Subject: Floor track to move a robot arm along a row of machines

Hello,

We build machine-tending cells, about 60 a year, all to one pattern. One arm is to serve three machines in a row, so we need a floor track that carries it along a straight line as a seventh axis. It should come with its own drive and control, ready to connect. Our own fitters install and service it.

The arm with gripper and workpiece weighs 1,400 kg. Its base puts 21 kN m and 7.4 kN sideways on its mount in work, and 37 kN m and 20 kN in an emergency stop, in any direction. The base takes eight M20 bolts, at the corners of a 540 x 400 mm and a 400 x 540 mm rectangle, and two 20 mm pins 540 mm apart. Its mounting face must be 1.1 to 1.4 m above the floor and tilt no more than 1.5 mrad under the working load.

The outer loading points are 4.5 m apart. The loaded arm must cover that within 6 s, standstill to standstill. A runaway carriage must be caught on the track. If the drive fails, we must be able to push the arm clear.

The bay is 6.8 m long and 1.7 m wide, and everything has to fit in it. The concrete is up to 10 mm out of level. Our crane lifts 2 t. There are chips and coolant mist all day.

Supply is 380 V, three-phase, for a 3 kW drive. The arm's three cables, 24, 18 and 16 mm thick, must travel with it; they may move at a bend radius of 7.5 diameters or more. EN 60204-1 applies, and we must be able to padlock the supply off at the track.

We are aiming at 30,000 euros a track, without the arm.

Regards,
Cell engineering

**Design reasoning**

**What the arm asks of the track**

The arm's base sits about 0.9 m above the guides, so its sideways force adds to the moment. In an emergency stop the guides see 37 + 20 x 0.9 = 55 kN m, and in work 21 + 7.4 x 0.9 = 28 kN m. These moments size the bed, guides and riser. The weight matters less.

At 1 m/s², covering 4.5 m in 6 s takes a top speed of 0.88 m/s. Arm and carriage come to about 1,900 kg, and the motor's rotor acts like another 360 kg. That makes 2,260 kg to accelerate, or 2.3 kN, and about 2.5 kN with friction.

**A low bed under a tall riser**

The arm must stand above 1.1 m. Raising the whole 6 m bed would spend steel along its full length, so I keep the bed low and put a box 650 x 730 mm on the carriage. Its top is at 1,235 mm.

The box is hollow, so the control gear goes inside. A cabinet 400 mm deep beside the track, set between two feet and with 600 mm for its door, would make 745 + 555 + 400 + 600 = 2,300 mm, too wide for the bay. At the end, with 600 mm for its door, it would make about 7.1 m, too long.

The cable chain needs a tray 244 mm wide. Beside the bed it would lie over the levelling bolts and anchors. It therefore runs down the middle of the bed, and the carriage plate is notched for it.

**A bed that can be milled true**

A solid plate of 6,000 x 1,100 x 40 mm would weigh 2.07 t, more than the crane lifts. I use a welded ladder: two 150 mm square tubes with 8 mm walls in S235, and seven cross members 910 mm apart, each with a foot at both ends. If one guide block puts 66 kN midway between feet, a simple span sees 66 x 0.91 / 4 = 15 kN m, or about 80 MPa in the tube. The cross members reach down to the foot plates, so most of the feet's moment crosses the bed instead of bending the tube walls.

Welding pulls such a frame out of flat. Milling 4 mm off the tubes would halve their walls, so short S355 bars are welded on top, 16 mm thick. After stress relief their lands are all milled to 12 mm in one setting. Rail screws then have 20 mm of thread, through bar and wall.

Each foot stands on two M16 studs with nuts above and below, and has a levelling bolt. It can rise 15 mm, enough for the floor.

**Four blocks, one master rail**

Two size 45 roller rails lie 950 mm apart, over the middle of the tubes. Four long blocks sit 590 mm apart along them. With the 55 kN m across the diagonal, one block takes 55 / 2 x √(1/0.59² + 1/0.95²) = 55 kN, plus 5 kN of weight. I size for 66 kN. Against a static rating of 230 kN that is a factor of 3.5.

The rear rail is clamped against a milled shoulder. The front rail has none and is set parallel by dial gauge, which saves another precise edge over the bed's length.

**Rack, pinion and a way to push**

A ball screw loses on speed. At 63 mm diameter and 5 m between fixed ends it whirls at roughly 600 rpm, so a 40 mm lead gives 0.4 m/s and a 12 s move. A rack has no such limit and comes in one-metre lengths.

The pinion has 25 teeth of module 4, helical, and advances 333 mm a turn. Through a 10:1 planetary gearbox, a 3 kW motor at 2,000 rpm gives 1.11 m/s. Its 14.3 N m become 14.3 x 10 x 0.96 / 0.053 = 2.6 kN at the rack, just above the 2.5 kN needed. Peak thrust is 7.8 kN.

The gearbox stands on a slotted plate. Two push screws set the backlash and four screws clamp it. Slackened, the plate slides back 10 mm; the teeth engage by 8 mm, so the pinion clears by 2 mm and the carriage rolls free.

A key carries the pinion's torque. The M20 bolt below only holds the pinion on, and is tightened to about 25 kN.

**Catching a runaway**

At 1.11 m/s the moving mass carries 0.5 x 2,260 x 1.11² = 1.4 kJ. If the motor still pushes at its peak over the 75 mm stroke, that adds 0.6 kJ. Two hydraulic buffers at each end absorb 2.26 kJ. At full stroke the carriage plate is still 15 mm from the end plate, with blocks and pinion still on rail and rack.

**The riser carries load round a door**

The riser has 6 mm walls between a 22 mm flange and a 22 mm arm plate. The door opening leaves two strips 57 mm wide. If they alone took the emergency stop, they would see (37 + 20 x 0.76) / 0.65 = 80 kN on 684 mm², or 117 MPa on average. The corners see more, so they have a 12 mm radius and are ground smooth.

The blocks' loads enter at the riser's corners. A solid 45 mm post backs the foot of each from inside. Eight M16 bolts hold the riser, and two pins locate it.

**Seven cables round a 200 mm bend**

The 24 mm arm cable needs 24 x 7.5 = 180 mm, so the chain has a radius of 200 mm. It also carries supply, second earth, stop circuit and fieldbus, each cable in its own lane and clamped at both ends. The site's cables connect at one end plate, beside a padlockable main switch and a stop button. A second stop button is on the riser.

A timed pump on the carriage feeds a divider with five outlets: four blocks, and a felt pinion that oils the rack.

**Making sixty a year**

At this number no piece earns its own tooling. Tubes and bars are sawn. Plates are laser- or plasma-cut. Trays, door and brackets are folded from 2 and 3 mm DC01, which wants plain bends and open corners; the edge covers are folded from 5 mm S235. Small rings are turned from free-cutting bar. The 28 mm carriage plate is stress-relieved, then milled. Rails, blocks, rack, gearbox, motor, buffers, chain and control gear are bought.

**Assembly and service**

The bed is levelled on its pads first. Master rail, front rail and racks follow; each rack is set to its neighbour with a gauge rack before it is pinned. Then come the blocks, carriage plate, drive, riser, chain and cables, and last the end plates and covers. The pinion guard drops out downwards between cross members. The panel comes out through the riser's door.

**Against the brief**

- Travel 4.5 m: met, with 35 mm more before the buffers.
- Move within 6 s: met, 4.5 / 1.11 + 1.11 = 5.2 s. Rated thrust has only about 4% in hand at 1 m/s².
- Payload and base loads: not met yet, for the riser's fatigue life. Blocks, tubes and door strips have static margin in the sums above; feet, anchors, welds and fatigue elsewhere are still open, and must be worked out before release.
- Arm bolts and pins: met, eight M20 threads at the corners of 540 x 400 and 400 x 540 mm, and two 20 mm pin holes 540 mm apart.
- Face height: met, 1,235 mm, or 1,250 mm with the feet fully raised, within 1,100 to 1,400 mm.
- Tilt 1.5 mrad: to be tested. My estimate is 1.1 mrad.
- Bay: met, 1,490 mm wide, or 745 + 918 = 1,663 mm with the riser's door folded right back; for that the track stands about 90 mm off the bay's middle. Length is about 6.09 m with the switch handle, and with the chain loop that passes the bed's end at full buffer stroke. The plugs of the site's cables come on top, with 0.7 m left for them.
- Floor 10 mm out: met, 15 mm.
- Crane 2 t: met. The budget was 1,360 kg; the pieces add up to about 1,660 kg.
- Runaway: met on energy, 2.26 kJ against 2.0 kJ; the stops' welds are to be tested.
- Pushing clear: met, 2 mm of tooth clearance.
- Cable radius: met, 194 mm against 180 mm with the thickest cable on the chain's inner bars.
- Supply and 3 kW drive: met, three-phase 380 V, and 14.3 N m at 2,000 rpm is 3.0 kW.
- Padlocked supply: met for the track, whose three phases the main switch cuts ahead of tray, chain and riser. The arm's cables stay live until its own controller is isolated too.
- EN 60204-1, chips and mist: missed as drawn. The main switch sits 250 mm above the floor, and the standard asks for 0.6 to 1.9 m; it and the stop button beside it must go up on a post. The riser's fan slots are open and its air grille has only a dust mat, so mist reaches the control gear; a closed riser with a heat exchanger must replace them, sized for the gear's losses. Neither change is in the model yet. The rest is to be tested.
- 30,000 euros: not costed; bought parts and shop hours must be priced before I can answer. Single-setting milling, the plain front rail, folded sheet and bought guides serve it.

The trade-offs are mine. The track must be anchored and grouted before an arm runs, and the inner anchors are set with the bed lifted off. The riser's door corners and post feet are its fatigue limits; I expect about two million reversals at half the working load. A crack there could bring the arm down, so the door wall, the posts and the flange they are welded to must be thickened to last the cell's life at the full working load; the sizes are to be worked out, and their weight eats into the 4% of thrust in hand. This is not in the model that follows yet, and it holds up its release. With side force and roll added, the blocks' static factor falls to about 1.8; the guides' maker has yet to confirm that for an emergency stop, and if it is too low the blocks must be larger. The pinion's end washer would yield at an M20's full preload. Cables that need 10 diameters must not be fitted. At 413 mm high the edge covers are a fitter's natural step to the arm, so they are 5 mm thick. A fitter with tools, 1.5 kN set 100 mm in from the cover's wall, puts 150 N m on a strip some 200 mm wide. That is 180 MPa, where 2 mm sheet would see 1,100 MPa and fold. The inner edge sags about 8 mm: 1 in the top, 5 in the wall, 1 in twist and 1 in the play of the screw holes. The carriage plate runs 16 mm beneath the splices. The cover's screws sit 59 mm below the edge of the beam's flat side, so that one sees 2.5 kN at most.

design.py (build123d, millimetres) builds the pieces and their assembly, and ends with product, the parts list, where each made piece names the folder of its shop programs. Its other words: bodies: what moves as one, the first standing still; joins: how the copies of a body hold; joints: a tree, each at 0 in the pose drawn; after: joints that move first; holds_by: the pair that keeps a setting, or hand, or load; loops: pins that close a linkage; couples: gears, screws, belts and cables; cables: drawn only; order: each copy with the way it comes from, and how far; show: about six seconds of the product at work; limp: a chain's hinge; carries: the load of its use; yearly: how many are made in a year; spec: the ratings, loads, sizes and flows of such a product; drives: what moves each axis; tools: tool points with their payload; unit: two parts of one bought reducer or screw. Part 1 of 4:

FILE: design.py
"""Seventh-axis floor track for an industrial arm: welded bed, rack-driven carriage, and a riser that holds the control gear."""

import math
from collections import namedtuple
from itertools import pairwise

from build123d import *


UP, DOWN, LEFT, RIGHT, FRONT, BACK = (0, 0, 1), (0, 0, -1), (-1, 0, 0), (1, 0, 0), (0, -1, 0), (0, 1, 0)
SIDES = (-1, 1)


def row(count, pitch, middle=0):
    return [middle + (k - (count - 1) / 2) * pitch for k in range(count)]


def grid(xs, ys, *z):
    return [(x, y, *z) for x in xs for y in ys]


def corners(length, width, *z):
    return grid(row(2, length), row(2, width), *z)


# ---------------------------------------------------------------- Standard sizes
PITCH = {4: 0.7, 5: 0.8, 6: 1, 8: 1.25, 10: 1.5, 12: 1.75, 16: 2, 20: 2.5}
CLEARANCE = {4: 4.5, 5: 5.5, 6: 6.6, 8: 9, 10: 11, 12: 13.5, 16: 17.5, 20: 22}
CAP_HEAD = {4: (7, 3), 5: (8.5, 4), 6: (10, 5), 8: (13, 6), 10: (16, 8), 12: (18, 10)}  # ISO 4762: head, key
BUTTON_HEAD = {5: (9.5, 3), 6: (10.5, 4), 8: (14, 5)}  # ISO 7380: head, key
HEXAGON = {5: (8, 3.5, 4.7), 6: (10, 4, 5.2), 10: (16, 6.4, 8.4), 16: (24, 10, 14.8), 20: (30, 12.5, 18)}  # flats, head, nut
WASHER = {12: (13, 24, 2.5), 16: (17, 30, 3)}  # ISO 7089
COUNTERBORE = {8: (15, 9), 12: (20, 13)}
COUNTERSINK = 2.24  # ISO 10642 head, in diameters
LARGE_WASHER, WEDGE_WASHER = (5.3, 15, 1.2), (21.4, 30.7, 3.4)  # ISO 7093 M5, and a wedge-locking pair M20
GLAND_PITCH, REAMING_STOCK = 1.5, 0.2
THIN, THICK, PLATE = 2, 3, 5  # sheet; the inside bend radius is one thickness
CORNER_RELIEF = 5  # where two flanges of a pan meet
GRIND, EDGE = 0.5, 0.5  # stock on each ground face, and the chamfer of turned pieces
SEAT_STOCK, RISER_STOCK, DECK_STOCK = 4, 3, 2  # taken off the welded bed, the welded riser and the top of the carriage plate

# ---------------------------------------------------------------- Bed
# Bed, guides and anchors are sized for 21 kN m and 7.4 kN at the arm's base in work, and 37 kN m and 20 kN in its emergency stop
COVER_PITCH, COVER_COUNT = 1200, 5
BED_L, BED_W = COVER_PITCH * COVER_COUNT, 1100
CAP_SIZE, CAP_T, CAP_SCREW_PITCH, CAP_VENT = 144, 8, 80, 8
BEAM, BEAM_WALL, BEAM_R, BEAM_BOTTOM = 150, 8, 16, 140
BEAM_L = BED_L - 2 * (CAP_T + PLATE)
BEAM_Y, BEAM_Z, BEAM_TOP = (BED_W - BEAM) / 2, BEAM_BOTTOM + BEAM / 2, BEAM_BOTTOM + BEAM
# The cross members reach down to the foot plates, so that the feet's moment passes across the bed and not through the beams' walls
CROSS, CROSS_H, CROSS_WALL, CROSS_R, CROSS_TOP, CROSS_L = 80, 140, 4, 8, 230, BED_W - 2 * BEAM

FOOT_XS = row(7, 910)
FOOT_W, FOOT_T, FOOT_TOP, FOOT_OUT, FOOT_IN = 200, 20, 95, 85, BEAM  # out and in: from the beam's outer face
FOOT_WINDOW, FOOT_WINDOW_IN = (160, 100), 80  # under the beam
FOOT_BOLT_OUT, FOOT_STUD_XS = 48, row(2, 92)
GUSSET_T, GUSSET_TOP, GUSSET_HEAD, GUSSET_LAND, GUSSET_INSET = 10, 190, 28, 12, 4
GUSSET_HOLE, GUSSET_HOLE_AT = 30, (-32, 30)
GUSSET_XS = row(2, FOOT_W - 2 * GUSSET_INSET - GUSSET_T)
WEB_W, WEB_H = FOOT_W - 2 * (GUSSET_INSET + GUSSET_T), BEAM_BOTTOM - FOOT_TOP
PAD_L, PAD_W, PAD_T, PAD_R, PAD_OUT = 260, 200, 15, 20, 95
# On site each pad gets four M16 anchors, with the studs between their rows (18 kN an anchor at most), and the levelled feet are grouted
ANCHORS = corners(190, 130)
STUD_L, LEVELLER_L = 130, 110

COVER_XS, SEAM_XS = row(COVER_COUNT, COVER_PITCH), row(COVER_COUNT - 1, COVER_PITCH)
# The covers are a step to the arm: 5 mm plate, screwed low on the beam, carries a fitter clear of the carriage
COVER_L, COVER_W, COVER_BOTTOM, COVER_TOP = COVER_PITCH - 2, 115, 200, 413
COVER_SCREW_XS, COVER_SCREW_Z, COVER_HOLE = row(3, 556), 215, 7
SPLICE_L, SPLICE_W, SPLICE_PITCH, SPLICE_IN, SPLICE_HOLE = 80, 90, 42, 57, 6.5  # in: from the cover's outer face
SPLICE_SCREW_XS, SPLICE_Y = row(2, COVER_PITCH - SPLICE_PITCH), BED_W / 2 + PLATE - SPLICE_IN
END_W, END_H, END_HOLE, EAR_W, EAR_L, EAR_H = BED_W - 2 * PLATE, 165, 10, 106, 40, COVER_TOP - PLATE - BEAM_BOTTOM

TRAY_W, TRAY_H, TRAY_GAP, TRAY_HOLES = 244, 65, 3, corners(32, 164)
TRAY_SEAMS = (-2800, -1300, 334, FOOT_XS[-2], 2950)
TRAY_SCREWS = [(foot + x, y) for foot in FOOT_XS for x, y in TRAY_HOLES]
TRAYS = [((a + b) / 2, b - a - TRAY_GAP) for a, b in zip(TRAY_SEAMS, TRAY_SEAMS[1:])]  # middle and length

# ---------------------------------------------------------------- Guides: ISO 12090 size 45
RAIL_Y, RAIL_W, RAIL_H, RAIL_L, RAIL_SINK = 475, 45, 38, 5610, 17
RAIL_PITCH, CLAMP_PITCH, SEAT_SCREWS, SEAT_CLAMPS, SEAT_COUNT = 105, 315, 9, 3, 6
RAIL_SCREW_XS, RAIL_CLAMP_XS = row(SEAT_COUNT * SEAT_SCREWS, RAIL_PITCH), row(SEAT_COUNT * SEAT_CLAMPS, CLAMP_PITCH)
# The rear rail is the master, and is clamped against the shoulder of its seats.
# The front rail has no shoulder, and is set parallel to the master by dial gauge before its screws are tightened.
# The seats are welded on in short lengths, and all milled in one setting once the bed is stress-relieved
SEAT_PITCH, SEAT_GAP, SEAT_T, SEAT_CHAMFER = SEAT_SCREWS * RAIL_PITCH, 5, 16 - SEAT_STOCK, 1  # the chamfer of rail and rack clears the shoulder's root
SEAT_L, SEAT_XS = SEAT_PITCH - SEAT_GAP, row(SEAT_COUNT, SEAT_PITCH)
FRONT_SEAT_W, REAR_SEAT_W, REAR_SEAT_Y = 60, 70, 481
RAIL_SHOULDER = RAIL_Y - RAIL_W / 2 - REAR_SEAT_Y
CLAMP_D, CLAMP_H, CLAMP_BIAS = 16, 7, 0.25  # bias: the screw stands so much nearer the rail than its clamp
CLAMP_OUT = (RAIL_W + CLAMP_D) / 2
RAIL_Z = BEAM_TOP + SEAT_T
# Long roller blocks, C 116 kN and C0 230 kN: the arm's emergency stop puts 66 kN on one
BLOCK_L, BLOCK_BODY_L, BLOCK_W, BLOCK_H, BLOCK_HOLES, NIPPLE_L, NIPPLE_Z = 175, 135, 120, 60, corners(80, 100), 10, 49

# ---------------------------------------------------------------- Rack and pinion
MODULE, RACK_L, RACK_TEETH, RACK_SIZE, PINION_TEETH, FELT_TEETH, BACKLASH = 4, 1000, 75, 39, 25, 18, 0.2
TOOTH_PITCH = RACK_L / RACK_TEETH
HELIX = math.acos(math.pi * MODULE / TOOTH_PITCH)
FLANK = math.atan(math.tan(math.radians(20)) / math.cos(HELIX))
PINION_R, FELT_R = (teeth * TOOTH_PITCH / math.tau for teeth in (PINION_TEETH, FELT_TEETH))
RACK_MIDDLE, RACK_Y, RACK_HOLE_Y = 390, 393, 23  # y: the pitch line, and the holes behind it
RACK_XS, RACK_SCREW_XS, RACK_PIN_XS = row(5, RACK_L, RACK_MIDDLE), row(8, 125), row(2, 750)
RACK_SCREW_Y, RACK_Z = RACK_Y + RACK_HOLE_Y, RAIL_Z
RACK_END_GAP, RACK_PIN_D, RACK_PIN_L = 0.4, 8.01, 50  # the gap lets each joint be set to pitch with a gauge rack
RACK_SEAT_L, RACK_SEAT_W, RACK_SEAT_Y = RACK_L - SEAT_GAP, 30, 419
RACK_SHOULDER = RACK_Y + RACK_SIZE - MODULE - RACK_SEAT_Y
RACK_SCREWS = [rack + x for rack in RACK_XS for x in RACK_SCREW_XS]
RACK_PINS = [rack + x for rack in RACK_XS for x in RACK_PIN_XS]

# ---------------------------------------------------------------- Carriage; x from the riser's centre
TRAVEL, OVERTRAVEL = 4500, 35
CARRIAGE_X = TRAVEL / 2
DECK_X0, DECK_X1, DECK_W, DECK_T = -365, 620, 1084, 30 - DECK_STOCK
DECK_TAIL_YS = (-400, 475)  # the narrower end that carries drive and pump
BLOCK_SINK, MASTER_PLAY, FREE_PLAY = 3, 0.5, 1  # the rear blocks sit in a groove against its inner shoulder, the front ones in an open rebate
MASTER_GROOVE_YS = (RAIL_Y - BLOCK_W / 2, RAIL_Y + BLOCK_W / 2 + MASTER_PLAY)
FREE_REBATE_YS = (-DECK_W / 2, BLOCK_W / 2 - RAIL_Y + FREE_PLAY)
DECK_Z = RAIL_Z + BLOCK_H - BLOCK_SINK
DECK_TOP = DECK_Z + DECK_T
DECK_WINDOWS, CHAIN_NOTCH, DRIVE_WINDOW = ((320, 600), (530, 280)), (220, 240), (184, 192)
BLOCK_X = 295
BLOCKS = corners(2 * BLOCK_X, 2 * RAIL_Y)
BLOCK_SCREWS = [(x + u, y + v) for x, y in BLOCKS for u, v in BLOCK_HOLES]
FLOOR_LAP, FLOOR_SCREWS = 22, corners(344, 560) + grid(row(2, 554), [0])
GROMMET_HOLE, GROMMET_Y, SENSOR_CABLE_D, SENSOR_CABLE_XS = 32, -237, 4, row(3, 8)

# End stops
STOP_Y, STOP_W, STOP_T, STOP_BOTTOM, STOP_H, STOP_GUSSET_H = 205, 100, 12, CROSS_TOP - 65, 187, 120
# Load, carriage and rotor, 2260 kg at 1.11 m/s, bring 1.4 kJ, and 2.0 kJ with peak thrust over the stroke. A pair of buffers takes 2.26 kJ at 32 kN.
# At full stroke the carriage plate is 15 from the end plate, and blocks and pinions are still on rail and rack.
BUFFER_D, BUFFER_L, BUFFER_STROKE, BUFFER_Z, BUFFER_TAIL, BUFFER_HEAD_L = 45, 120, 75, 312, 120, 20
BUFFER_FLANGE, BUFFER_FLANGE_T, BUFFER_SCREWS = 70, 10, corners(50, 50)
STOP_X = FOOT_XS[-1] - CROSS / 2 - STOP_T
STOP_GUSSET_YS = row(2, 76)
STRIKER, STRIKER_L, STRIKER_SLOPE, STRIKER_HOLES = 80, 90, 30, grid((20, 58), row(2, 40))
STRIKER_X, STRIKER_H = STOP_X - BUFFER_L - OVERTRAVEL - CARRIAGE_X, STRIKER - 1
STRIKER_SCREWS = [(s * (STRIKER_X - u), y + v) for s, y in grid(SIDES, row(2, 2 * STOP_Y)) for u, v in STRIKER_HOLES]

# Sensors: left overtravel, right overtravel and home
SENSOR_XS, SENSOR_Z, SENSOR_D, SENSOR_L, SENSOR_GAP, SENSOR_HOLE = (-60, 60, 110), 262, 18, 60, 3, 18.5
DOG_L, DOG_W, DOG_T, DOG_SCREW_XS = 160, 30, 10, row(2, 120)
DOG_XS = row(2, 2 * (CARRIAGE_X + SENSOR_XS[1] + 10) + DOG_L)
SENSOR_Y = -CROSS_L / 2 + DOG_T + SENSOR_GAP
BRACKET_L, BRACKET_W, BRACKET_H, BRACKET_Y, BRACKET_SCREWS = 270, 48, 122, -368, grid(row(3, 110), [30])

# Drive: size 180 planetary gearbox and a servo motor with a 180 flange
RATIO, MOTOR_NM, MOTOR_PEAK_NM, MOTOR_RPM, EFFICIENCY = 10, 14.3, 43, 2000, 0.96
DRIVE_X, DRIVE_Y = 480, RACK_Y - PINION_R
DRIVE_PLATE_L, DRIVE_PLATE_Y0, DRIVE_PLATE_Y1, DRIVE_PLATE_T, DRIVE_PLATE_R = 270, -110, 92, 25 - 2 * GRIND, 10
DRIVE_SCREWS, SPIGOT_LEAD = corners(228, 120), 0.8
DRIVE_SLOT_PLAY, DRIVE_RETREAT = 12, 10  # slid back, the pinion clears the rack by 2, and the carriage can be pushed without power
DRIVE_SLOTS = [(x, y + DRIVE_RETREAT - DRIVE_SLOT_PLAY / 2) for x, y in DRIVE_SCREWS]
FIXTURE_HOLES = grid(row(2, 228), (-95, 0))  # hold the drive plate on the mill
FLANGE, GEARBOX_SPIGOT, GEARBOX_H, MOTOR_SPIGOT = 180, 160, 215, 114.3
GEARBOX_SCREWS, MOTOR_SCREWS = (corners(circle / math.sqrt(2), circle / math.sqrt(2)) for circle in (215, 200))
GEARBOX_Z = DECK_TOP + DRIVE_PLATE_T
MOTOR_Z, MOTOR_FLANGE_T = GEARBOX_Z + GEARBOX_H, 18
HUB_SCREW = Plane((-27, 7, 185), RIGHT, BACK)  # draws the gearbox's slit hub shut on the motor shaft
MOTOR_SOCKETS, PLUG_L = grid(row(2, 70), [-110], 165), 65
SHAFT_D, SHAFT_END, SHAFT_SHOULDER = 55, -105, -23
KEY_W, KEY_H, KEY_L, KEY_SEAT, KEY_Z = 16, 10, 56, 21.5, -72  # DIN 6885 A
PINION_H, SPACER_D, END_WASHER_T = 75, 70, 10
SPACER_BORE, SPACER_H = SHAFT_D + 0.2, GEARBOX_Z + SHAFT_SHOULDER - RACK_Z - PINION_H
ADJUSTER_L, ADJUSTER_W, ADJUSTER_H, ADJUSTER_GAP = 150, 25, 25, DRIVE_RETREAT + 2
ADJUSTER_SCREW_XS, PUSH_XS, PUSH_Z, PUSH_L = row(2, 50), row(2, 115), 12, 50
ADJUSTER_Y = DRIVE_Y + DRIVE_PLATE_Y0 - ADJUSTER_GAP - ADJUSTER_W / 2

# Lubrication
FELT_X, FELT_Y = 280, RACK_Y - FELT_R
AXLE_D, AXLE_L, AXLE_STUD_L, AXLE_HEAD_D, AXLE_HEAD_H, AXLE_FLATS = 16.95, DECK_Z - RACK_Z, 20, 26, 12, 22
AXLE_RELIEF_D, AXLE_RELIEF_L, AXLE_TIP = 9.4, 4, 1.25
OIL_WAY_D, OIL_WAY_L, OIL_PORT_D, OIL_PORT_Z, OIL_THREAD_L = 5, 36, 3, 18, 10
PUMP_X, PUMP_Y, PUMP_SCREWS, PUMP_PORT_YS, PUMP_PORT_Z = 510, -310, corners(130, 130), row(2, 50), 70
PUMP_HOSE_Y, PUMP_LEAD_Y = (PUMP_Y + y for y in PUMP_PORT_YS)
PUMP_HOSE_X = 395  # the hose drops through the carriage plate, so that no oil enters the riser
DIVIDER_SCREWS, DIVIDER_H = grid(row(2, 60), [0]), 35

# Guard and drip pan round both pinions; it drops out between two cross members
GUARD_X, GUARD_Y, GUARD_L, GUARD_DROP, GUARD_GAP, GUARD_END_W = 412, 266, 376, 100, 6, 113
GUARD_W, GUARD_H, GUARD_Z = CROSS_L / 2 - GUARD_GAP - GUARD_Y, GUARD_DROP + THIN - GUARD_GAP, DECK_Z - GUARD_DROP - THIN
GUARD_SCREWS, GUARD_SLOT_W, GUARD_SLOT_Z = [(-165, 24), (-47, 74), (171, 59)], 8, 14
BAFFLE_L, BAFFLE_W, BAFFLE_T, BAFFLE_SCREW_XS = 46, 20, DECK_Z - RACK_Z - RACK_SIZE - GUARD_GAP, (-15, 0)
BAFFLES = grid(row(2, GUARD_L + BAFFLE_W, GUARD_X), [GUARD_Y + CORNER_RELIEF + GUARD_END_W + BAFFLE_L / 2])
BAFFLE_SCREWS = [(x, y + u) for x, y in BAFFLES for u in BAFFLE_SCREW_XS]

# ---------------------------------------------------------------- Riser
RISER_L, RISER_W, RISER_TOP, WALL = 650, 730, 1235, 6  # length and wall
BASE_L, BASE_W, BASE_T = 674, 828, 25 - RISER_STOCK
# The guide blocks' loads enter at the riser's corners, so a solid post backs the foot of each from inside
POST, POST_H, BASE_LEDGE = 45, 55, 8  # ledge: the flange's land for the welds inside walls and posts
POSTS = corners(RISER_L - 2 * WALL - POST, RISER_W - 2 * WALL - POST)
WINDOW_L, WINDOW_W = (size - 2 * (WALL + BASE_LEDGE) for size in (RISER_L, RISER_W))
BASE_WINDOWS = ((WINDOW_L, WINDOW_W - 2 * POST), (WINDOW_L - 2 * POST, WINDOW_W))
RISER_BOLTS, RISER_PINS = (grid(xs, row(2, 784)) for xs in (row(4, 195), [0]))
RISER_PIN_SHANK, RISER_PIN_D, RISER_PIN_DEPTH, RISER_PIN_HEAD = 12.03, 11.98, 18, 16
ARM_PLATE_T = 25 - RISER_STOCK
ARM_BOLTS, ARM_PINS = corners(540, 400) + corners(400, 540), grid(row(2, 540), [0])  # closed by the arm's bolts and pins
EYE_YS, EYE_DEPTH = row(2, 450), 20  # plugged M12 holes for lifting eyes
WALL_Z = DECK_TOP + BASE_T
WALL_H, SIDE_WALL_L = RISER_TOP - ARM_PLATE_T - WALL_Z, RISER_L - 2 * WALL
RIB_L, RIB_H, RIB_T, RIB_XS = RISER_W - 2 * WALL, 70, 12, row(2, 300)
VENT_X, VENT_Z, VENT_HOLE = -160, 643, 92
FAN_SIZE, FAN_T, FAN_GUARD_T = 92, 25, 4
FAN_SCREWS, FAN_SLOT_W, FAN_SLOTS = corners(82.5, 82.5), 7, list(zip(row(6, 14), (50, 74, 84, 84, 74, 50)))
DOOR_W, DOOR_H, DOOR_Z, DOOR_DEPTH, DOOR_GAP = 610, 690, 823, 19, 3
DOORWAY_R = 12  # the arm's loads pass round the opening's corners, which are round and ground smooth
JAMB, JAMB_T, GASKET_W, GASKET_T, CORNER_SEAL = 20, 3, 14, 6, 12
JAMB_L, SILL_L = (size + 2 * (DOOR_GAP + JAMB_T) for size in (DOOR_H, DOOR_W))
HINGE_Y, HINGE_OUT, HINGE_ZS = (DOOR_W + DOOR_GAP) / 2, 8, row(2, 454, DOOR_Z)
HINGE_SIZE, HINGE_T, HINGE_HOLE_Y, HINGE_HOLE_ZS = 60, 6, 19, row(2, 36)
HINGE_SCREW_ZS = [hinge + z for hinge in HINGE_ZS for z in HINGE_HOLE_ZS]
LOCK_Y, LOCK_Z, LOCK_D = -255, 808, 19
STOP_BUTTON_Y, STOP_BUTTON_Z, STOP_BUTTON_D = -310, 1120, 22

# ---------------------------------------------------------------- Cable chain and connectors
LINK_PITCH, LINK_COUNT, LINK_H, CHAIN_W, CHAIN_INNER, CHAIN_R = 67, 45, 54, 204, 176, 200  # width and loop
CHAIN_INNER_H = 35  # between the cross bars
LINK_SWING = (-1, 30)  # degrees between two links; as sold, stops in their cheeks end it at 0 and 19.3
CHAIN_END_L, CHAIN_END_T, CHAIN_END_HOLES = 90, 6, grid((-76, -44), row(2, 156))
ANCHOR_X, TOW_X = 450, CARRIAGE_X + RISER_L / 2 + 110  # the first and the last pin
LOWER_Z = CROSS_TOP + THIN + LINK_H / 2
UPPER_Z = LOWER_Z + 2 * CHAIN_R
LANES = {"earth": (-72, 7), "supply": (-54, 12), "cell": (-36, 10), "bus": (-20, 7),
         "arm signals": (4, 16), "arm wrist": (32, 18), "arm main": (64, 24)}  # y and diameter
SEPARATOR_L, SEPARATOR_T = 10, 2  # midway between neighbouring cables, so that none climbs over another
SEPARATOR_YS = [(y + d / 2 + next_y - next_d / 2) / 2 for (y, d), (next_y, next_d) in pairwise(LANES.values())]
TOW_L, TOW_W, TOW_H, TOW_SCREW_YS, TOW_SCREW_DOWN = 78, 220, 70, row(3, 50), 48
TOW_Z = UPPER_Z - LINK_H / 2
TOW_HOLES = [(TOW_X - CARRIAGE_X - RISER_L / 2 + x, y) for x, y in CHAIN_END_HOLES]
ENTRY_WINDOW, ENTRY_SCREWS, ENTRY_T = (160, 30), corners(184, 30), 12
CONNECTOR_WINDOW, CONNECTOR_SCREWS = (35, 62), corners(32, 83)  # heavy-duty connector, size 10 B
INLET_Z = 250
INLETS, ARM_SOCKETS = grid(row(5, 56), [INLET_Z - BEAM_BOTTOM]), grid(row(3, 70, 30), [1000 - WALL_Z])
POWER_GLAND = (230, 560 - WALL_Z)
SMALL_GLANDS = [(230, 615 - WALL_Z), (PUMP_LEAD_Y, PUMP_PORT_Z - BASE_T)]

# ---------------------------------------------------------------- Terminal box, main switch and stop button at the fixed inlet
BOX_D, BOX_W, BOX_H, BOX_WALL, BOX_RIM, BOX_BOSS_L, BOX_WINDOW = 160, 600, 120, 1.25, 18, 10, (540, 92)
BOX_SCREWS, LID_SCREWS = corners(570, 70), grid(row(2, BOX_D - BOX_RIM, BOX_D / 2), row(2, BOX_W - BOX_RIM))
BOX_NUTS = [(6, (0, BOX_BOSS_L), BOX_SCREWS, Plane.YZ), (5, (BOX_D, BOX_D - BOX_BOSS_L), ENTRY_SCREWS, Plane.YZ),
            (5, (BOX_H / 2, BOX_H / 2 - BOX_BOSS_L), LID_SCREWS, Plane.XY)]
ISOLATOR_AT, INLET_STOP_AT = grid(row(2, 470), [INLET_Z - BEAM_BOTTOM])
ISOLATOR_BODY, ISOLATOR_DEPTH, ISOLATOR_FLANGE_T, ISOLATOR_SCREWS = 50, 90, 4, corners(60, 60)

# ---------------------------------------------------------------- Control panel, as seen from the door
# The panel hangs above the cables that enter from the chain, and low enough to go in under the riser's ribs
PANEL_W, PANEL_H, PANEL_Z, PANEL_GAP, PANEL_STUD_L, PANEL_SCREWS = 530, 450, 910, 20, 15, corners(500, 420)
PANEL_NOTCH_W, PANEL_NOTCH_H, PANEL_NOTCH_R = 250, 40, 10  # in the lower edge: room to draw those cables in
DIN_L, DIN_X, DIN_YS, DIN_SCREW_XS = 240, 120, (140, 0, -140), row(2, 200)
Unit = namedtuple("Unit", "x y w h depth")
SERVO_DRIVE, MAINS_FILTER, RESISTOR = Unit(-205, 50, 90, 230, 200), Unit(-120, 50, 50, 190, 90), Unit(-55, 50, 50, 190, 30)
MAIN_BREAKER = Unit(88, DIN_YS[0], 54, 90, 76)
CONTACTOR, POWER_SUPPLY = Unit(142, DIN_YS[0], 45, 90, 95), Unit(205, DIN_YS[0], 55, 90, 120)
CONTROL_BREAKER, PLC = Unit(23, DIN_YS[1], 36, 90, 76), Unit(105, DIN_YS[1], 110, 90, 80)
SAFETY_RELAY, BRAKE_RELAY = Unit(180, DIN_YS[1], 23, 90, 115), Unit(210, DIN_YS[1], 16, 90, 76)
TERMINALS = Unit(120, DIN_YS[2], 224, 50, 50)
PLATE_UNITS, LUG_L, LUG_T = (SERVO_DRIVE, MAINS_FILTER, RESISTOR), 20, 3
UNIT_SCREWS = [(u.x, u.y + y) for u in PLATE_UNITS for y in row(2, u.h + LUG_L + 2)]
DIN_SCREWS = grid([DIN_X + x for x in DIN_SCREW_XS], DIN_YS)

# Earth points, each in its own piece's coordinates and masked from paint
EARTH_STUD, BED_EARTH_STUD, RISER_EARTH_STUD, DOOR_EARTH_STUD = (-60, -170), (-180, 134), (-200, 150), (-230, -280)
BOND_STUDS = [(-180, 118), (-340, 118)]  # on the inlet plate, for the second earth: inside to the carriage, outside from the site
STUD_FLANGE_T = 1
# The inlet plate earths the bed through the two beam caps behind it: these faces are masked on both sides and greased

# ---------------------------------------------------------------- Drilled holes, in each piece's own coordinates
Holes = namedtuple("Holes", "kind d depth points along pitch", defaults=(DOWN, None))


def rail_holes(xs, y, top, depth):
    return Holes("tapped", 12, depth, grid(xs, [y], top))


def clamp_taps(xs, rail_y, top, depth):
    return Holes("tapped", 6, depth, grid(xs, [rail_y + CLAMP_OUT - CLAMP_BIAS], top))


def cover_holes(side):
    screws = grid([cover + x for cover in COVER_XS for x in COVER_SCREW_XS], [side * BEAM / 2], COVER_SCREW_Z - BEAM_Z)
    return Holes("tapped", 5, BEAM_WALL, screws, (0, -side, 0))


DOG_SCREWS = [dog + x for dog in DOG_XS for x in DOG_SCREW_XS]
FRONT_BEAM_HOLES = [rail_holes(RAIL_SCREW_XS, BEAM_Y - RAIL_Y, BEAM / 2, BEAM_WALL), cover_holes(-1),
                    Holes("tapped", 5, BEAM_WALL, grid(DOG_SCREWS, [BEAM / 2], SENSOR_Z - BEAM_Z), FRONT)]
REAR_BEAM_HOLES = [rail_holes(RAIL_SCREW_XS, RAIL_Y - BEAM_Y, BEAM / 2, BEAM_WALL), clamp_taps(RAIL_CLAMP_XS, RAIL_Y - BEAM_Y, BEAM / 2, BEAM_WALL),
                   Holes("tapped", 8, BEAM_WALL + 2, grid(RACK_SCREWS, [RACK_SCREW_Y - BEAM_Y], BEAM / 2)), cover_holes(1)]
FRONT_SEAT_HOLES = [rail_holes(row(SEAT_SCREWS, RAIL_PITCH), 0, SEAT_T, SEAT_T)]
REAR_SEAT_HOLES = [rail_holes(row(SEAT_SCREWS, RAIL_PITCH), RAIL_Y - REAR_SEAT_Y, SEAT_T, SEAT_T),
                   clamp_taps(row(SEAT_CLAMPS, CLAMP_PITCH), RAIL_Y - REAR_SEAT_Y, SEAT_T, SEAT_T)]
RACK_SEAT_HOLES = [Holes("tapped", 8, SEAT_T, grid(RACK_SCREW_XS, [RACK_SCREW_Y - RACK_SEAT_Y], SEAT_T))]
# Drilled and reamed through each rack once it is set and screwed down. The reamer stops in the seat, so that the pins stand on the beam.
SEAT_PIN_HOLES = [Holes("reamed", 8, SEAT_T, grid(RACK_PIN_XS, [RACK_SCREW_Y - RACK_SEAT_Y], SEAT_T))]
BEAM_PIN_HOLES = [Holes("pilot", 8, BEAM_WALL + 2, grid(RACK_PINS, [RACK_SCREW_Y - BEAM_Y], BEAM / 2))]
CROSS_MEMBER_HOLES = [Holes("tapped", 5, CROSS_WALL, [(y, x, CROSS_H / 2) for x, y in TRAY_HOLES])]
BEAM_CAP_HOLES = [Holes("tapped", 8, CAP_T, corners(CAP_SCREW_PITCH, CAP_SCREW_PITCH, CAP_T))]
FOOT_PLATE_HOLES = [
    Holes("tapped", 16, FOOT_T, [(0, -FOOT_BOLT_OUT, FOOT_T)]),
    Holes("clear", 16, FOOT_T, grid(FOOT_STUD_XS, [-FOOT_BOLT_OUT], FOOT_T)),
]
FLOOR_PAD_HOLES = [
    Holes("tapped", 16, PAD_T, grid(FOOT_STUD_XS, [PAD_OUT - FOOT_BOLT_OUT], PAD_T)),
    Holes("clear", 16, PAD_T, [(*p, PAD_T) for p in ANCHORS]),
]
STOP_PLATE_HOLES = [Holes("tapped", 8, STOP_T, [(x, BUFFER_Z - STOP_BOTTOM + y, STOP_T) for x, y in BUFFER_SCREWS])]
SWITCH_DOG_HOLES = [Holes("countersunk", 5, DOG_T, grid(DOG_SCREW_XS, [0], DOG_T))]
COVER_SPLICE_HOLES = [Holes("tapped", 5, PLATE, grid(row(2, SPLICE_PITCH), [0], PLATE))]
END_SCREWS = [(y + u, BEAM / 2 + v) for y in row(2, 2 * BEAM_Y) for u, v in corners(CAP_SCREW_PITCH, CAP_SCREW_PITCH)]
END_PLATE_HOLES = [Holes("tapped", 5, PLATE, grid(row(2, 2 * SPLICE_Y), [EAR_H], SPLICE_PITCH / 2), FRONT)]
INLET_SCREWS, SOCKET_SCREWS = ([(x + u, y + v) for x, y in places for u, v in CONNECTOR_SCREWS] for places in (INLETS, ARM_SOCKETS))
ISOLATOR_HOLES = [(ISOLATOR_AT[0] + x, ISOLATOR_AT[1] + y) for x, y in ISOLATOR_SCREWS]
INLET_PLATE_HOLES = [*END_PLATE_HOLES, Holes("tapped", 4, PLATE, [(*p, 0) for p in INLET_SCREWS + ISOLATOR_HOLES], UP),
                     Holes("tapped", 5, PLATE, [(*p, 0) for p in (BED_EARTH_STUD, *BOND_STUDS)], UP)]
CARRIAGE_PLATE_HOLES = [
    Holes("counterbored", 12, DECK_T, [(*p, DECK_T) for p in BLOCK_SCREWS + STRIKER_SCREWS]),
    Holes("tapped", 16, DECK_T, [(*p, DECK_T) for p in RISER_BOLTS]),
    Holes("blind reamed", 12, RISER_PIN_DEPTH, [(*p, DECK_T) for p in RISER_PINS]),
    Holes("clear", 16, DECK_T, [(PUMP_HOSE_X, PUMP_HOSE_Y, DECK_T)]),
    Holes("tapped", 12, DECK_T, [(FELT_X, FELT_Y, DECK_T), *[(DRIVE_X + x, DRIVE_Y + y, DECK_T) for x, y in DRIVE_SCREWS]]),
    Holes("tapped", 10, DECK_T, [(DRIVE_X + x, ADJUSTER_Y, DECK_T) for x in ADJUSTER_SCREW_XS]),
    Holes("tapped", 8, DECK_T, [(PUMP_X + x, PUMP_Y + y, DECK_T) for x, y in PUMP_SCREWS]),
    Holes("tapped", 6, DECK_T, [(*p, DECK_T) for p in FLOOR_SCREWS]),
    Holes("blind", 6, 12, [(x, BRACKET_Y + y, 0) for x, y in BRACKET_SCREWS], UP),
    Holes("blind", 6, 12, [(GUARD_X + x, GUARD_Y + y, 0) for x, y in GUARD_SCREWS], UP),
    Holes("blind", 5, 12, [(*p, 0) for p in BAFFLE_SCREWS], UP),
]
RACK_BAFFLE_HOLES = [Holes("countersunk", 5, BAFFLE_T, grid(BAFFLE_SCREW_XS, [0], BAFFLE_T))]
STRIKER_TAPS = Holes("blind", 12, 18, [(*p, 0) for p in STRIKER_HOLES])
DRIVE_PLATE_HOLES = [
    Holes("clear", 12, DRIVE_PLATE_T, [(*p, DRIVE_PLATE_T) for p in GEARBOX_SCREWS]),
    Holes("clear", 6, DRIVE_PLATE_T, [(*p, DRIVE_PLATE_T) for p in FIXTURE_HOLES]),
]
ADJUSTER_HOLES = [
    Holes("clear", 10, ADJUSTER_H, grid(ADJUSTER_SCREW_XS, [0], ADJUSTER_H)),
    Holes("tapped", 10, ADJUSTER_W, grid(PUSH_XS, [-ADJUSTER_W / 2], PUSH_Z), BACK),
]
RISER_FLANGE_HOLES = [
    Holes("clear", 16, BASE_T, [(*p, BASE_T) for p in RISER_BOLTS]),
    Holes("reamed", 12, BASE_T, [(*p, BASE_T) for p in RISER_PINS]),
]
ARM_PLATE_HOLES = [
    Holes("tapped", 20, ARM_PLATE_T, [(*p, ARM_PLATE_T) for p in ARM_BOLTS]),
    Holes("reamed", 20, ARM_PLATE_T, [(*p, ARM_PLATE_T) for p in ARM_PINS]),
    *[Holes("blind", 12, EYE_DEPTH, grid([s * RISER_L / 2], EYE_YS, ARM_PLATE_T / 2), (-s, 0, 0)) for s in SIDES],
]
DOOR_WALL_HOLES = [Holes("tapped", 5, WALL, [(-HINGE_Y - HINGE_HOLE_Y, z - WALL_Z, WALL) for z in HINGE_SCREW_ZS])]
FAN_HOLES = [(-VENT_X + x, VENT_Z - WALL_Z + y) for x, y in FAN_SCREWS]
REAR_WALL_HOLES = [Holes("tapped", 4, WALL, [(*p, WALL) for p in FAN_HOLES + SOCKET_SCREWS]), Holes("tapped", 5, WALL, [(*RISER_EARTH_STUD, WALL)])]
TOW_SCREWS = grid(TOW_SCREW_YS, [TOW_Z - TOW_SCREW_DOWN - WALL_Z])
ENTRY_HOLES = [(x, UPPER_Z - WALL_Z + y) for x, y in ENTRY_SCREWS]
CHAIN_WALL_HOLES = [
    Holes("tapped", 6, WALL, [(*p, WALL) for p in TOW_SCREWS]),
    Holes("tapped", 6, WALL, [(x, PANEL_Z - WALL_Z + y, WALL) for x, y in PANEL_SCREWS]),
    Holes("tapped", 5, WALL, [(*p, WALL) for p in ENTRY_HOLES]),
    Holes("tapped", 25, WALL, [(*POWER_GLAND, WALL)], pitch=GLAND_PITCH),
    Holes("tapped", 16, WALL, [(*p, WALL) for p in SMALL_GLANDS], pitch=GLAND_PITCH),
]
MOUNTING_PANEL_HOLES = [Holes("tapped", 5, PLATE, [(*p, PLATE) for p in [*UNIT_SCREWS, *DIN_SCREWS, EARTH_STUD]])]
DOOR_HINGE_HOLES = [(HINGE_HOLE_Y - HINGE_Y, z - DOOR_Z) for z in HINGE_SCREW_ZS]
LOCK_AT, LOCK_HOLE = (-LOCK_Y, LOCK_Z - DOOR_Z), LOCK_D + 0.3


# ---------------------------------------------------------------- Features, used inside BuildPart or BuildSketch
def block(xs, ys, zs, mode=Mode.ADD):
    """A box between two values on each axis."""
    with Locations(tuple(sum(span) / 2 for span in (xs, ys, zs))):
        Box(*(abs(b - a) for a, b in (xs, ys, zs)), mode=mode)


def rounds(d, zs, points=((0, 0),), mode=Mode.ADD, plane=Plane.XY):
    """Cylinders square to a plane, between two heights."""
    with Locations(*[plane * Pos(x, y, sum(zs) / 2) for x, y in points]):
        Cylinder(d / 2, abs(zs[1] - zs[0]), mode=mode)


def pierce(d, zs, points=((0, 0),), plane=Plane.XY):
    rounds(d, zs, points, Mode.SUBTRACT, plane)


def slab(length, width, radius, zs, at=(0, 0), mode=Mode.ADD):
    """A plate with round corners, between two heights."""
    with BuildSketch(Plane.XY.offset(zs[0])) as outline, Locations(at):
        RectangleRounded(length, width, radius)
    extrude(outline.sketch, zs[1] - zs[0], mode=mode)


def prism(points, zs, plane=Plane.XY, mode=Mode.ADD):
    with BuildSketch(plane.offset(zs[0])) as outline:
        Polygon(*points, align=None)
    extrude(outline.sketch, zs[1] - zs[0], dir=plane.z_dir, mode=mode)


def hexagon(flats, zs, mode=Mode.ADD):
    with BuildSketch(Plane.XY.offset(zs[0])) as outline:
        RegularPolygon(flats / 2, 6, major_radius=False)
    extrude(outline.sketch, zs[1] - zs[0], mode=mode)


def turned(*profile, mode=Mode.ADD):
    """Revolves an outline of (diameter, z) about Z."""
    with BuildSketch(Plane.XZ) as outline:
        Polygon(*[(d / 2, z) for d, z in profile], align=None)
    revolve(outline.sketch, Axis.Z, mode=mode)


def shank(d, zs, lead=0.6):
    """A round bar with a lead-in at both ends."""
    low, high = zs
    turned((0, low), (d - 2 * lead, low), (d, low + lead), (d, high - lead), (d - 2 * lead, high), (0, high))


def tube(width, height, wall, radius, length):
    with BuildSketch(Plane.YZ) as section:
        RectangleRounded(width, height, radius)
        RectangleRounded(width - 2 * wall, height - 2 * wall, radius - wall, mode=Mode.SUBTRACT)
    extrude(section.sketch, length / 2, both=True)


def bent_angle(plane, legs, t, length):
    """Sheet with one bend: the outer corner on the plane's origin, the signed legs along its x and y."""
    a, b = legs
    with BuildSketch(plane) as section:
        with Locations((a, b)):
            RectangleRounded(2 * abs(a), 2 * abs(b), 2 * t)
            RectangleRounded(2 * (abs(a) - t), 2 * (abs(b) - t), t, mode=Mode.SUBTRACT)
        with Locations((a / 2, b / 2)):
            Rectangle(abs(a), abs(b), mode=Mode.INTERSECT)
    extrude(section.sketch, length / 2, both=True)


def tap_drill(holes):
    return round(holes.d - (holes.pitch or PITCH[holes.d]), 1)


def pilot_depth(holes):
    return holes.depth + 3 * PITCH[holes.d]


def drill(table):
    for holes in table:
        d, depth = holes.d, holes.depth
        with Locations(*[Plane(point, z_dir=-Vector(holes.along)) for point in holes.points]):
            if holes.kind == "counterbored":
                CounterBoreHole(CLEARANCE[d] / 2, COUNTERBORE[d][0] / 2, COUNTERBORE[d][1], depth)
            elif holes.kind == "countersunk":
                CounterSinkHole(CLEARANCE[d] / 2, COUNTERSINK * d / 2, depth, 90)
            else:
                Hole({"clear": CLEARANCE.get(d), "pilot": d - REAMING_STOCK}.get(holes.kind, d) / 2, depth)
            if holes.kind == "blind reamed":
                Hole((d - REAMING_STOCK) / 2, depth + 0.5)
                with Locations((0, 0, -depth - 0.5)):
                    Cone(0, (d - REAMING_STOCK) / 2, 0.3 * d, align=(Align.CENTER, Align.CENTER, Align.MAX), mode=Mode.SUBTRACT)
            if holes.kind == "blind":
                Hole(tap_drill(holes) / 2, pilot_depth(holes))


def helical_wheel(teeth, width):
    """Left-hand involute teeth from z = 0; one points along +y level with the middle of the rack."""
    radius = teeth * TOOTH_PITCH / math.tau
    base, root, tip = radius * math.cos(FLANK), radius - 1.25 * MODULE, radius + MODULE
    twist = math.tan(HELIX) / radius

    def flank_point(tooth, side, r):
        pressure = math.acos(min(base / r, 1))
        half = (TOOTH_PITCH / 2 - BACKLASH) / (2 * radius) + math.tan(FLANK) - FLANK - math.tan(pressure) + pressure
        angle = math.pi / 2 + twist * RACK_SIZE / 2 + tooth * math.tau / teeth + side * half
        return r * math.cos(angle), r * math.sin(angle)

    radii = [base + (tip - base) * (k / 5) ** 2 for k in range(6)]
    with BuildSketch() as section:
        with BuildLine():
            for tooth in range(teeth):
                for side in SIDES:
                    Line(flank_point(tooth, side, root), flank_point(tooth, side, base))
                    Spline(*[flank_point(tooth, side, r) for r in radii])
                RadiusArc(flank_point(tooth, -1, tip), flank_point(tooth, 1, tip), -tip)
                RadiusArc(flank_point(tooth, 1, root), flank_point(tooth + 1, -1, root), -root)
        make_face()
    add(Solid.extrude_linear_with_rotation(section.face(), (0, 0, 0), (0, 0, width), -math.degrees(twist * width)))


# ---------------------------------------------------------------- Bed: made pieces
def make_front_beam():
    with BuildPart() as beam:
        tube(BEAM, BEAM, BEAM_WALL, BEAM_R, BEAM_L)
        drill(FRONT_BEAM_HOLES)
    return beam.part


def make_rear_beam():
    with BuildPart() as beam:
        tube(BEAM, BEAM, BEAM_WALL, BEAM_R, BEAM_L)
        drill(REAR_BEAM_HOLES + BEAM_PIN_HOLES)
    return beam.part


def make_cross_member():
    with BuildPart() as member:
        tube(CROSS, CROSS_H, CROSS_WALL, CROSS_R, CROSS_L)
        drill(CROSS_MEMBER_HOLES)
    return member.part


def make_beam_cap():
    """The middle hole vents the beam while it is welded and stress-relieved; the end plate covers it."""
    with BuildPart() as cap:
        slab(CAP_SIZE, CAP_SIZE, BEAM_R - (BEAM - CAP_SIZE) / 2, (0, CAP_T))
        pierce(CAP_VENT, (0, CAP_T))
        drill(BEAM_CAP_HOLES)
    return cap.part


def make_front_seat():
    with BuildPart() as seat:
        block(row(2, SEAT_L), row(2, FRONT_SEAT_W), (0, SEAT_T))
        drill(FRONT_SEAT_HOLES)
    return seat.part


def make_rear_seat():
    with BuildPart() as seat:
        block(row(2, SEAT_L), row(2, REAR_SEAT_W), (0, SEAT_T))
        block(row(2, SEAT_L), (-REAR_SEAT_W / 2, RAIL_SHOULDER), (SEAT_T, SEAT_T + SEAT_STOCK))
        drill(REAR_SEAT_HOLES)
    return seat.part


def make_rack_seat():
    with BuildPart() as seat:
        block(row(2, RACK_SEAT_L), row(2, RACK_SEAT_W), (0, SEAT_T))
        block(row(2, RACK_SEAT_L), (RACK_SHOULDER, RACK_SEAT_W / 2), (SEAT_T, SEAT_T + SEAT_STOCK))
        drill(RACK_SEAT_HOLES + SEAT_PIN_HOLES)
    return seat.part


def make_foot_plate():
    """y = 0 is the beam's outer face."""
    with BuildPart() as plate:
        slab(FOOT_W, FOOT_OUT + FOOT_IN, 5, (0, FOOT_T), (0, (FOOT_IN - FOOT_OUT) / 2))
        slab(*FOOT_WINDOW, 20, (0, FOOT_T), (0, FOOT_WINDOW_IN), Mode.SUBTRACT)
        drill(FOOT_PLATE_HOLES)
    return plate.part


def make_foot_gusset():
    """The beam sits in the notch; x = 0 is its outer face."""
    toe, heel = GUSSET_INSET - FOOT_OUT, FOOT_IN - GUSSET_INSET
    seat, top = BEAM_BOTTOM - FOOT_TOP, GUSSET_TOP - FOOT_TOP
    with BuildPart() as gusset:
        with BuildSketch():
            Polygon((toe, 0), (heel, 0), (heel, seat), (0, seat), (0, top), (-GUSSET_HEAD, top), (toe, GUSSET_LAND), align=None)
        extrude(amount=GUSSET_T)
        pierce(GUSSET_HOLE, (0, GUSSET_T), [GUSSET_HOLE_AT])
    return gusset.part


def make_foot_web():
    """Closes the foot between its gussets, just behind the beam's round corner."""
    with BuildPart() as web:
        block(row(2, WEB_W), (0, WEB_H), (0, GUSSET_T))
    return web.part


def make_floor_pad():
    with BuildPart() as pad:
        slab(PAD_L, PAD_W, PAD_R, (0, PAD_T))
        drill(FLOOR_PAD_HOLES)
    return pad.part


def make_stop_plate():
    with BuildPart() as plate:
        slab(STOP_W, STOP_H, 6, (0, STOP_T), (0, STOP_H / 2))
        pierce(BUFFER_D + 1, (0, STOP_T), [(0, BUFFER_Z - STOP_BOTTOM)])
        drill(STOP_PLATE_HOLES)
    return plate.part


def make_stop_gusset():
    foot = CROSS - CROSS_R
    with BuildPart() as gusset:
        with BuildSketch():
            Polygon((0, 0), (foot, 0), (foot, GUSSET_LAND), (GUSSET_LAND, STOP_GUSSET_H), (0, STOP_GUSSET_H), align=None)
        extrude(amount=GUSSET_T)
    return gusset.part


def make_rail_clamp():
    """Its countersunk screw wedges it against the side of the rail."""
    with BuildPart() as clamp:
        rounds(CLAMP_D, (0, CLAMP_H))
        drill([Holes("countersunk", 6, CLAMP_H, [(0, 0, CLAMP_H)])])
    return clamp.part


def make_switch_dog():
    with BuildPart() as dog:
        block(row(2, DOG_L), row(2, DOG_W), (0, DOG_T))
        drill(SWITCH_DOG_HOLES)
    return dog.part


def tray(middle, length):
    """A channel with holes for the cross members under it, and for the chain's fixed end where that lies in it."""
    screws = TRAY_SCREWS + [(ANCHOR_X + x, y) for x, y in CHAIN_END_HOLES]
    holes = [(x - middle, y) for x, y in screws if abs(x - middle) < length / 2]
    with BuildPart() as channel:
        with BuildSketch(Plane.YZ):
            with Locations((0, TRAY_H)):
                RectangleRounded(TRAY_W, 2 * TRAY_H, 2 * THIN)
                RectangleRounded(TRAY_W - 2 * THIN, 2 * (TRAY_H - THIN), THIN, mode=Mode.SUBTRACT)
            Rectangle(2 * TRAY_W, 2 * TRAY_H, mode=Mode.INTERSECT)
        extrude(amount=length / 2, both=True)
        pierce(CLEARANCE[6], (0, THIN), holes)
    return channel.part


def make_end_tray():
    return tray(*TRAYS[0])


def make_middle_tray():
    return tray(*TRAYS[1])


def make_chain_tray():
    return tray(*TRAYS[2])


def make_loop_tray():
    return tray(*TRAYS[3])

def make_edge_cover():
    """The origin is the middle of the outer top corner."""
    with BuildPart() as cover:
        bent_angle(Plane.YZ, (COVER_W, COVER_BOTTOM - COVER_TOP), PLATE, COVER_L)
        pierce(COVER_HOLE, (-PLATE, 0), grid(COVER_SCREW_XS, [COVER_SCREW_Z - COVER_TOP]), Plane.XZ)
        pierce(SPLICE_HOLE, (-PLATE, 0), grid(SPLICE_SCREW_XS, [SPLICE_IN]))
    return cover.part


def make_cover_splice():
    with BuildPart() as splice:
        slab(SPLICE_L, SPLICE_W, 5, (0, PLATE))
        drill(COVER_SPLICE_HOLES)
    return splice.part


def make_end_plate():
    """z = 0 is the outside; two ears fold in and carry the ends of the edge covers."""
    with BuildPart() as plate:
        block(row(2, END_W), (0, END_H), (0, PLATE))
        for x in row(2, END_W - EAR_W):
            bent_angle(Plane((x, EAR_H, 0), BACK, RIGHT), (END_H - EAR_H, EAR_L), PLATE, EAR_W)
        pierce(END_HOLE, (0, PLATE), END_SCREWS)
        drill(END_PLATE_HOLES)
    return plate.part


def make_inlet_plate():
    with BuildPart() as plate:
        add(make_end_plate())
        for inlet in INLETS:
            slab(*CONNECTOR_WINDOW, 3, (0, PLATE), inlet, Mode.SUBTRACT)
        slab(ISOLATOR_BODY + 2, ISOLATOR_BODY + 2, 12, (0, PLATE), ISOLATOR_AT, Mode.SUBTRACT)
        pierce(STOP_BUTTON_D + 0.5, (0, PLATE), [INLET_STOP_AT])
        pierce(CLEARANCE[6], (0, PLATE), [(x, INLET_Z - BEAM_BOTTOM + y) for x, y in BOX_SCREWS])
        drill(INLET_PLATE_HOLES[1:])
    return plate.part


# ---------------------------------------------------------------- Carriage: made pieces
def carriage_blank():
    through = (0, DECK_T)
    with BuildPart() as plate:
        slab(-2 * DECK_X0, DECK_W, 15, through)
        slab(DECK_X1, DECK_TAIL_YS[1] - DECK_TAIL_YS[0], 15, through, (DECK_X1 / 2, sum(DECK_TAIL_YS) / 2))
        for window in DECK_WINDOWS:
            slab(*window, 40, through, mode=Mode.SUBTRACT)
        slab(2 * CHAIN_NOTCH[0], CHAIN_NOTCH[1], 30, through, (DECK_X1, 0), Mode.SUBTRACT)
        slab(*DRIVE_WINDOW, 15, through, (DRIVE_X, DRIVE_Y), Mode.SUBTRACT)
    return plate.part


def make_carriage_plate():
    with BuildPart() as plate:
        add(carriage_blank())
        for ys in (MASTER_GROOVE_YS, FREE_REBATE_YS):
            block((DECK_X0, DECK_X1), ys, (0, BLOCK_SINK), Mode.SUBTRACT)
        drill(CARRIAGE_PLATE_HOLES)
    return plate.part


def make_striker():
    """x = 0 meets the buffer, z = 0 lies under the carriage plate."""
    toe = STRIKER_L - STRIKER_H * math.tan(math.radians(STRIKER_SLOPE))
    with BuildPart() as striker:
        prism([(0, 0), (0, -STRIKER_H), (toe, -STRIKER_H), (STRIKER_L, 0)], row(2, STRIKER), Plane.XZ)
        drill([STRIKER_TAPS])
    return striker.part


def make_sensor_bracket():
    with BuildPart() as bracket:
        bent_angle(Plane.YZ, (BRACKET_W, -BRACKET_H), THICK, BRACKET_L)
        pierce(CLEARANCE[6], (-THICK, 0), BRACKET_SCREWS)
        pierce(SENSOR_HOLE, (-THICK, 0), grid(SENSOR_XS, [SENSOR_Z - DECK_Z]), Plane.XZ)
    return bracket.part


def make_drive_plate():
    """The H7 bore takes the gearbox's spigot; the slots set the pinion's backlash."""
    through = (0, DRIVE_PLATE_T)
    with BuildPart() as plate:
        slab(DRIVE_PLATE_L, DRIVE_PLATE_Y1 - DRIVE_PLATE_Y0, DRIVE_PLATE_R, through, (0, (DRIVE_PLATE_Y0 + DRIVE_PLATE_Y1) / 2))
        pierce(GEARBOX_SPIGOT, through)
        chamfer(plate.faces().sort_by(Axis.Z)[-1].inner_wires()[0].edges(), SPIGOT_LEAD)
        drill(DRIVE_PLATE_HOLES)
        with BuildSketch(), Locations(*DRIVE_SLOTS):
            SlotCenterToCenter(DRIVE_SLOT_PLAY, CLEARANCE[12], rotation=90)
        extrude(amount=DRIVE_PLATE_T, mode=Mode.SUBTRACT)
    return plate.part


def make_adjuster_block():
    with BuildPart() as adjuster:
        block(row(2, ADJUSTER_L), row(2, ADJUSTER_W), (0, ADJUSTER_H))
        drill(ADJUSTER_HOLES)
    return adjuster.part


def ring(d, bore, height, edge=EDGE):
    with BuildPart() as part:
        rounds(d, (0, height))
        pierce(bore, (0, height))
        chamfer(part.edges().filter_by(GeomType.CIRCLE), edge)
    return part.part


def make_pinion_spacer():
    return ring(SPACER_D, SPACER_BORE, SPACER_H)


def make_pinion_washer():
    return ring(SPACER_D, CLEARANCE[20], END_WASHER_T)


def make_felt_axle():
    """A shoulder stud, drilled to feed the felt pinion from its head; z = 0 carries the felt."""
    neck, tip = AXLE_L + AXLE_RELIEF_L, AXLE_L + AXLE_STUD_L
    with BuildPart() as axle:
        shank(AXLE_HEAD_D, (-AXLE_HEAD_H, 0), EDGE)
        turned((0, 0), (AXLE_D, 0), (AXLE_D, AXLE_L - EDGE), (AXLE_D - 2 * EDGE, AXLE_L), (AXLE_RELIEF_D, AXLE_L),
               (AXLE_RELIEF_D, neck), (12, neck), (12, tip - AXLE_TIP), (12 - 2 * AXLE_TIP, tip), (0, tip))
        for side in SIDES:
            block(row(2, AXLE_HEAD_D), (side * AXLE_FLATS / 2, side * AXLE_HEAD_D), (-AXLE_HEAD_H, 0), Mode.SUBTRACT)
        pierce(OIL_WAY_D, (-AXLE_HEAD_H, OIL_WAY_L - AXLE_HEAD_H))
        pierce(6, (-AXLE_HEAD_H, OIL_THREAD_L - AXLE_HEAD_H))
        pierce(OIL_PORT_D, (0, AXLE_D), [(0, OIL_PORT_Z)], Plane.XZ)
    return axle.part


def make_floor_plate():
    with BuildPart() as plate:
        for length, width in DECK_WINDOWS:
            slab(length + 2 * FLOOR_LAP, width + 2 * FLOOR_LAP, 10, (0, THIN))
        pierce(CLEARANCE[6], (0, THIN), FLOOR_SCREWS)
        pierce(CLEARANCE[5], (0, THIN), DIVIDER_SCREWS)
        pierce(GROMMET_HOLE, (0, THIN), [(0, GROMMET_Y)])
    return plate.part


def make_pinion_guard():
    """A pan that is open toward the rack; the felt pinion's oil line lies in the slot of its left end."""
    half = GUARD_L / 2
    with BuildPart() as guard:
        bent_angle(Plane.YZ, (GUARD_W, GUARD_H), THIN, GUARD_L - 2 * CORNER_RELIEF)
        for s in SIDES:
            bent_angle(Plane((s * half, CORNER_RELIEF + GUARD_END_W / 2, 0), RIGHT, FRONT), (-s * half, GUARD_H), THIN, GUARD_END_W)
        block((-half, THIN - half), row(2, GUARD_SLOT_W, FELT_Y - GUARD_Y), (GUARD_SLOT_Z, GUARD_H), Mode.SUBTRACT)
        pierce(CLEARANCE[6], (0, THIN), GUARD_SCREWS)
    return guard.part


def make_rack_baffle():
    """Keeps fingers out of the gap over the rack, at each end of the guard."""
    with BuildPart() as baffle:
        block(row(2, BAFFLE_L), row(2, BAFFLE_W), (0, BAFFLE_T))
        drill(RACK_BAFFLE_HOLES)
    return baffle.part


def make_tow_bracket():
    """x = 0 lies on the riser's wall, z = 0 carries the chain's moving end."""
    with BuildPart() as bracket:
        bent_angle(Plane.XZ, (TOW_L, -TOW_H), THICK, TOW_W)
        pierce(CLEARANCE[6], (-THICK, 0), TOW_HOLES)
        pierce(CLEARANCE[6], (0, THICK), grid(TOW_SCREW_YS, [-TOW_SCREW_DOWN]), Plane.YZ)
    return bracket.part


# ---------------------------------------------------------------- Riser: made pieces. Walls lie outside up, their foot on y = 0
def make_riser_flange():
    with BuildPart() as flange:
        slab(BASE_L, BASE_W, 10, (0, BASE_T))
        for window in BASE_WINDOWS:
            slab(*window, 15, (0, BASE_T), mode=Mode.SUBTRACT)
        drill(RISER_FLANGE_HOLES)
    return flange.part


def make_corner_post():
    with BuildPart() as post:
        block(row(2, POST_H), row(2, POST), row(2, POST))
    return post.part


def make_door_wall():
    with BuildPart() as wall:
        block(row(2, RISER_W), (0, WALL_H), (0, WALL))
        slab(DOOR_W + 2 * DOOR_GAP, DOOR_H + 2 * DOOR_GAP, DOORWAY_R, (0, WALL), (0, DOOR_Z - WALL_Z), Mode.SUBTRACT)
        drill(DOOR_WALL_HOLES)
    return wall.part


def make_chain_wall():
    with BuildPart() as wall:
        block(row(2, RISER_W), (0, WALL_H), (0, WALL))
        slab(*ENTRY_WINDOW, 5, (0, WALL), (0, UPPER_Z - WALL_Z), Mode.SUBTRACT)
        pierce(STOP_BUTTON_D + 0.5, (0, WALL), [(STOP_BUTTON_Y, STOP_BUTTON_Z - WALL_Z)])
        drill(CHAIN_WALL_HOLES)
    return wall.part


def make_front_wall():
    with BuildPart() as wall:
        block(row(2, SIDE_WALL_L), (0, WALL_H), (0, WALL))
        pierce(VENT_HOLE, (0, WALL), [(VENT_X, VENT_Z - WALL_Z)])
    return wall.part


def make_rear_wall():
    with BuildPart() as wall:
        block(row(2, SIDE_WALL_L), (0, WALL_H), (0, WALL))
        with BuildSketch():
            for y, length in FAN_SLOTS:
                with Locations((-VENT_X, VENT_Z - WALL_Z + y)):
                    SlotOverall(length, FAN_SLOT_W)
            with Locations(*ARM_SOCKETS):
                RectangleRounded(*CONNECTOR_WINDOW, 3)
        extrude(amount=WALL, mode=Mode.SUBTRACT)
        drill(REAR_WALL_HOLES)
    return wall.part


def make_riser_rib():
    with BuildPart() as rib:
        block(row(2, RIB_L), row(2, RIB_T), (-RIB_H, 0))
    return rib.part


def make_arm_plate():
    with BuildPart() as plate:
        slab(RISER_L, RISER_W, 2, (0, ARM_PLATE_T))
        drill(ARM_PLATE_HOLES)
    return plate.part


def mitred_angle(length):
    """One side of the door's frame: the leg along z stands on the wall, the leg along y carries the gasket."""
    half = length / 2
    with BuildPart() as angle:
        prism([(0, 0), (JAMB, 0), (JAMB, JAMB_T), (JAMB_T, JAMB_T), (JAMB_T, JAMB), (0, JAMB)], (-half, half), Plane.YZ)
        prism([(-half, 0), (half, 0), (half - JAMB, JAMB), (JAMB - half, JAMB)], (0, JAMB), mode=Mode.INTERSECT)
    return angle.part


def make_door_jamb():
    return mitred_angle(JAMB_L)


def make_door_sill():
    return mitred_angle(SILL_L)
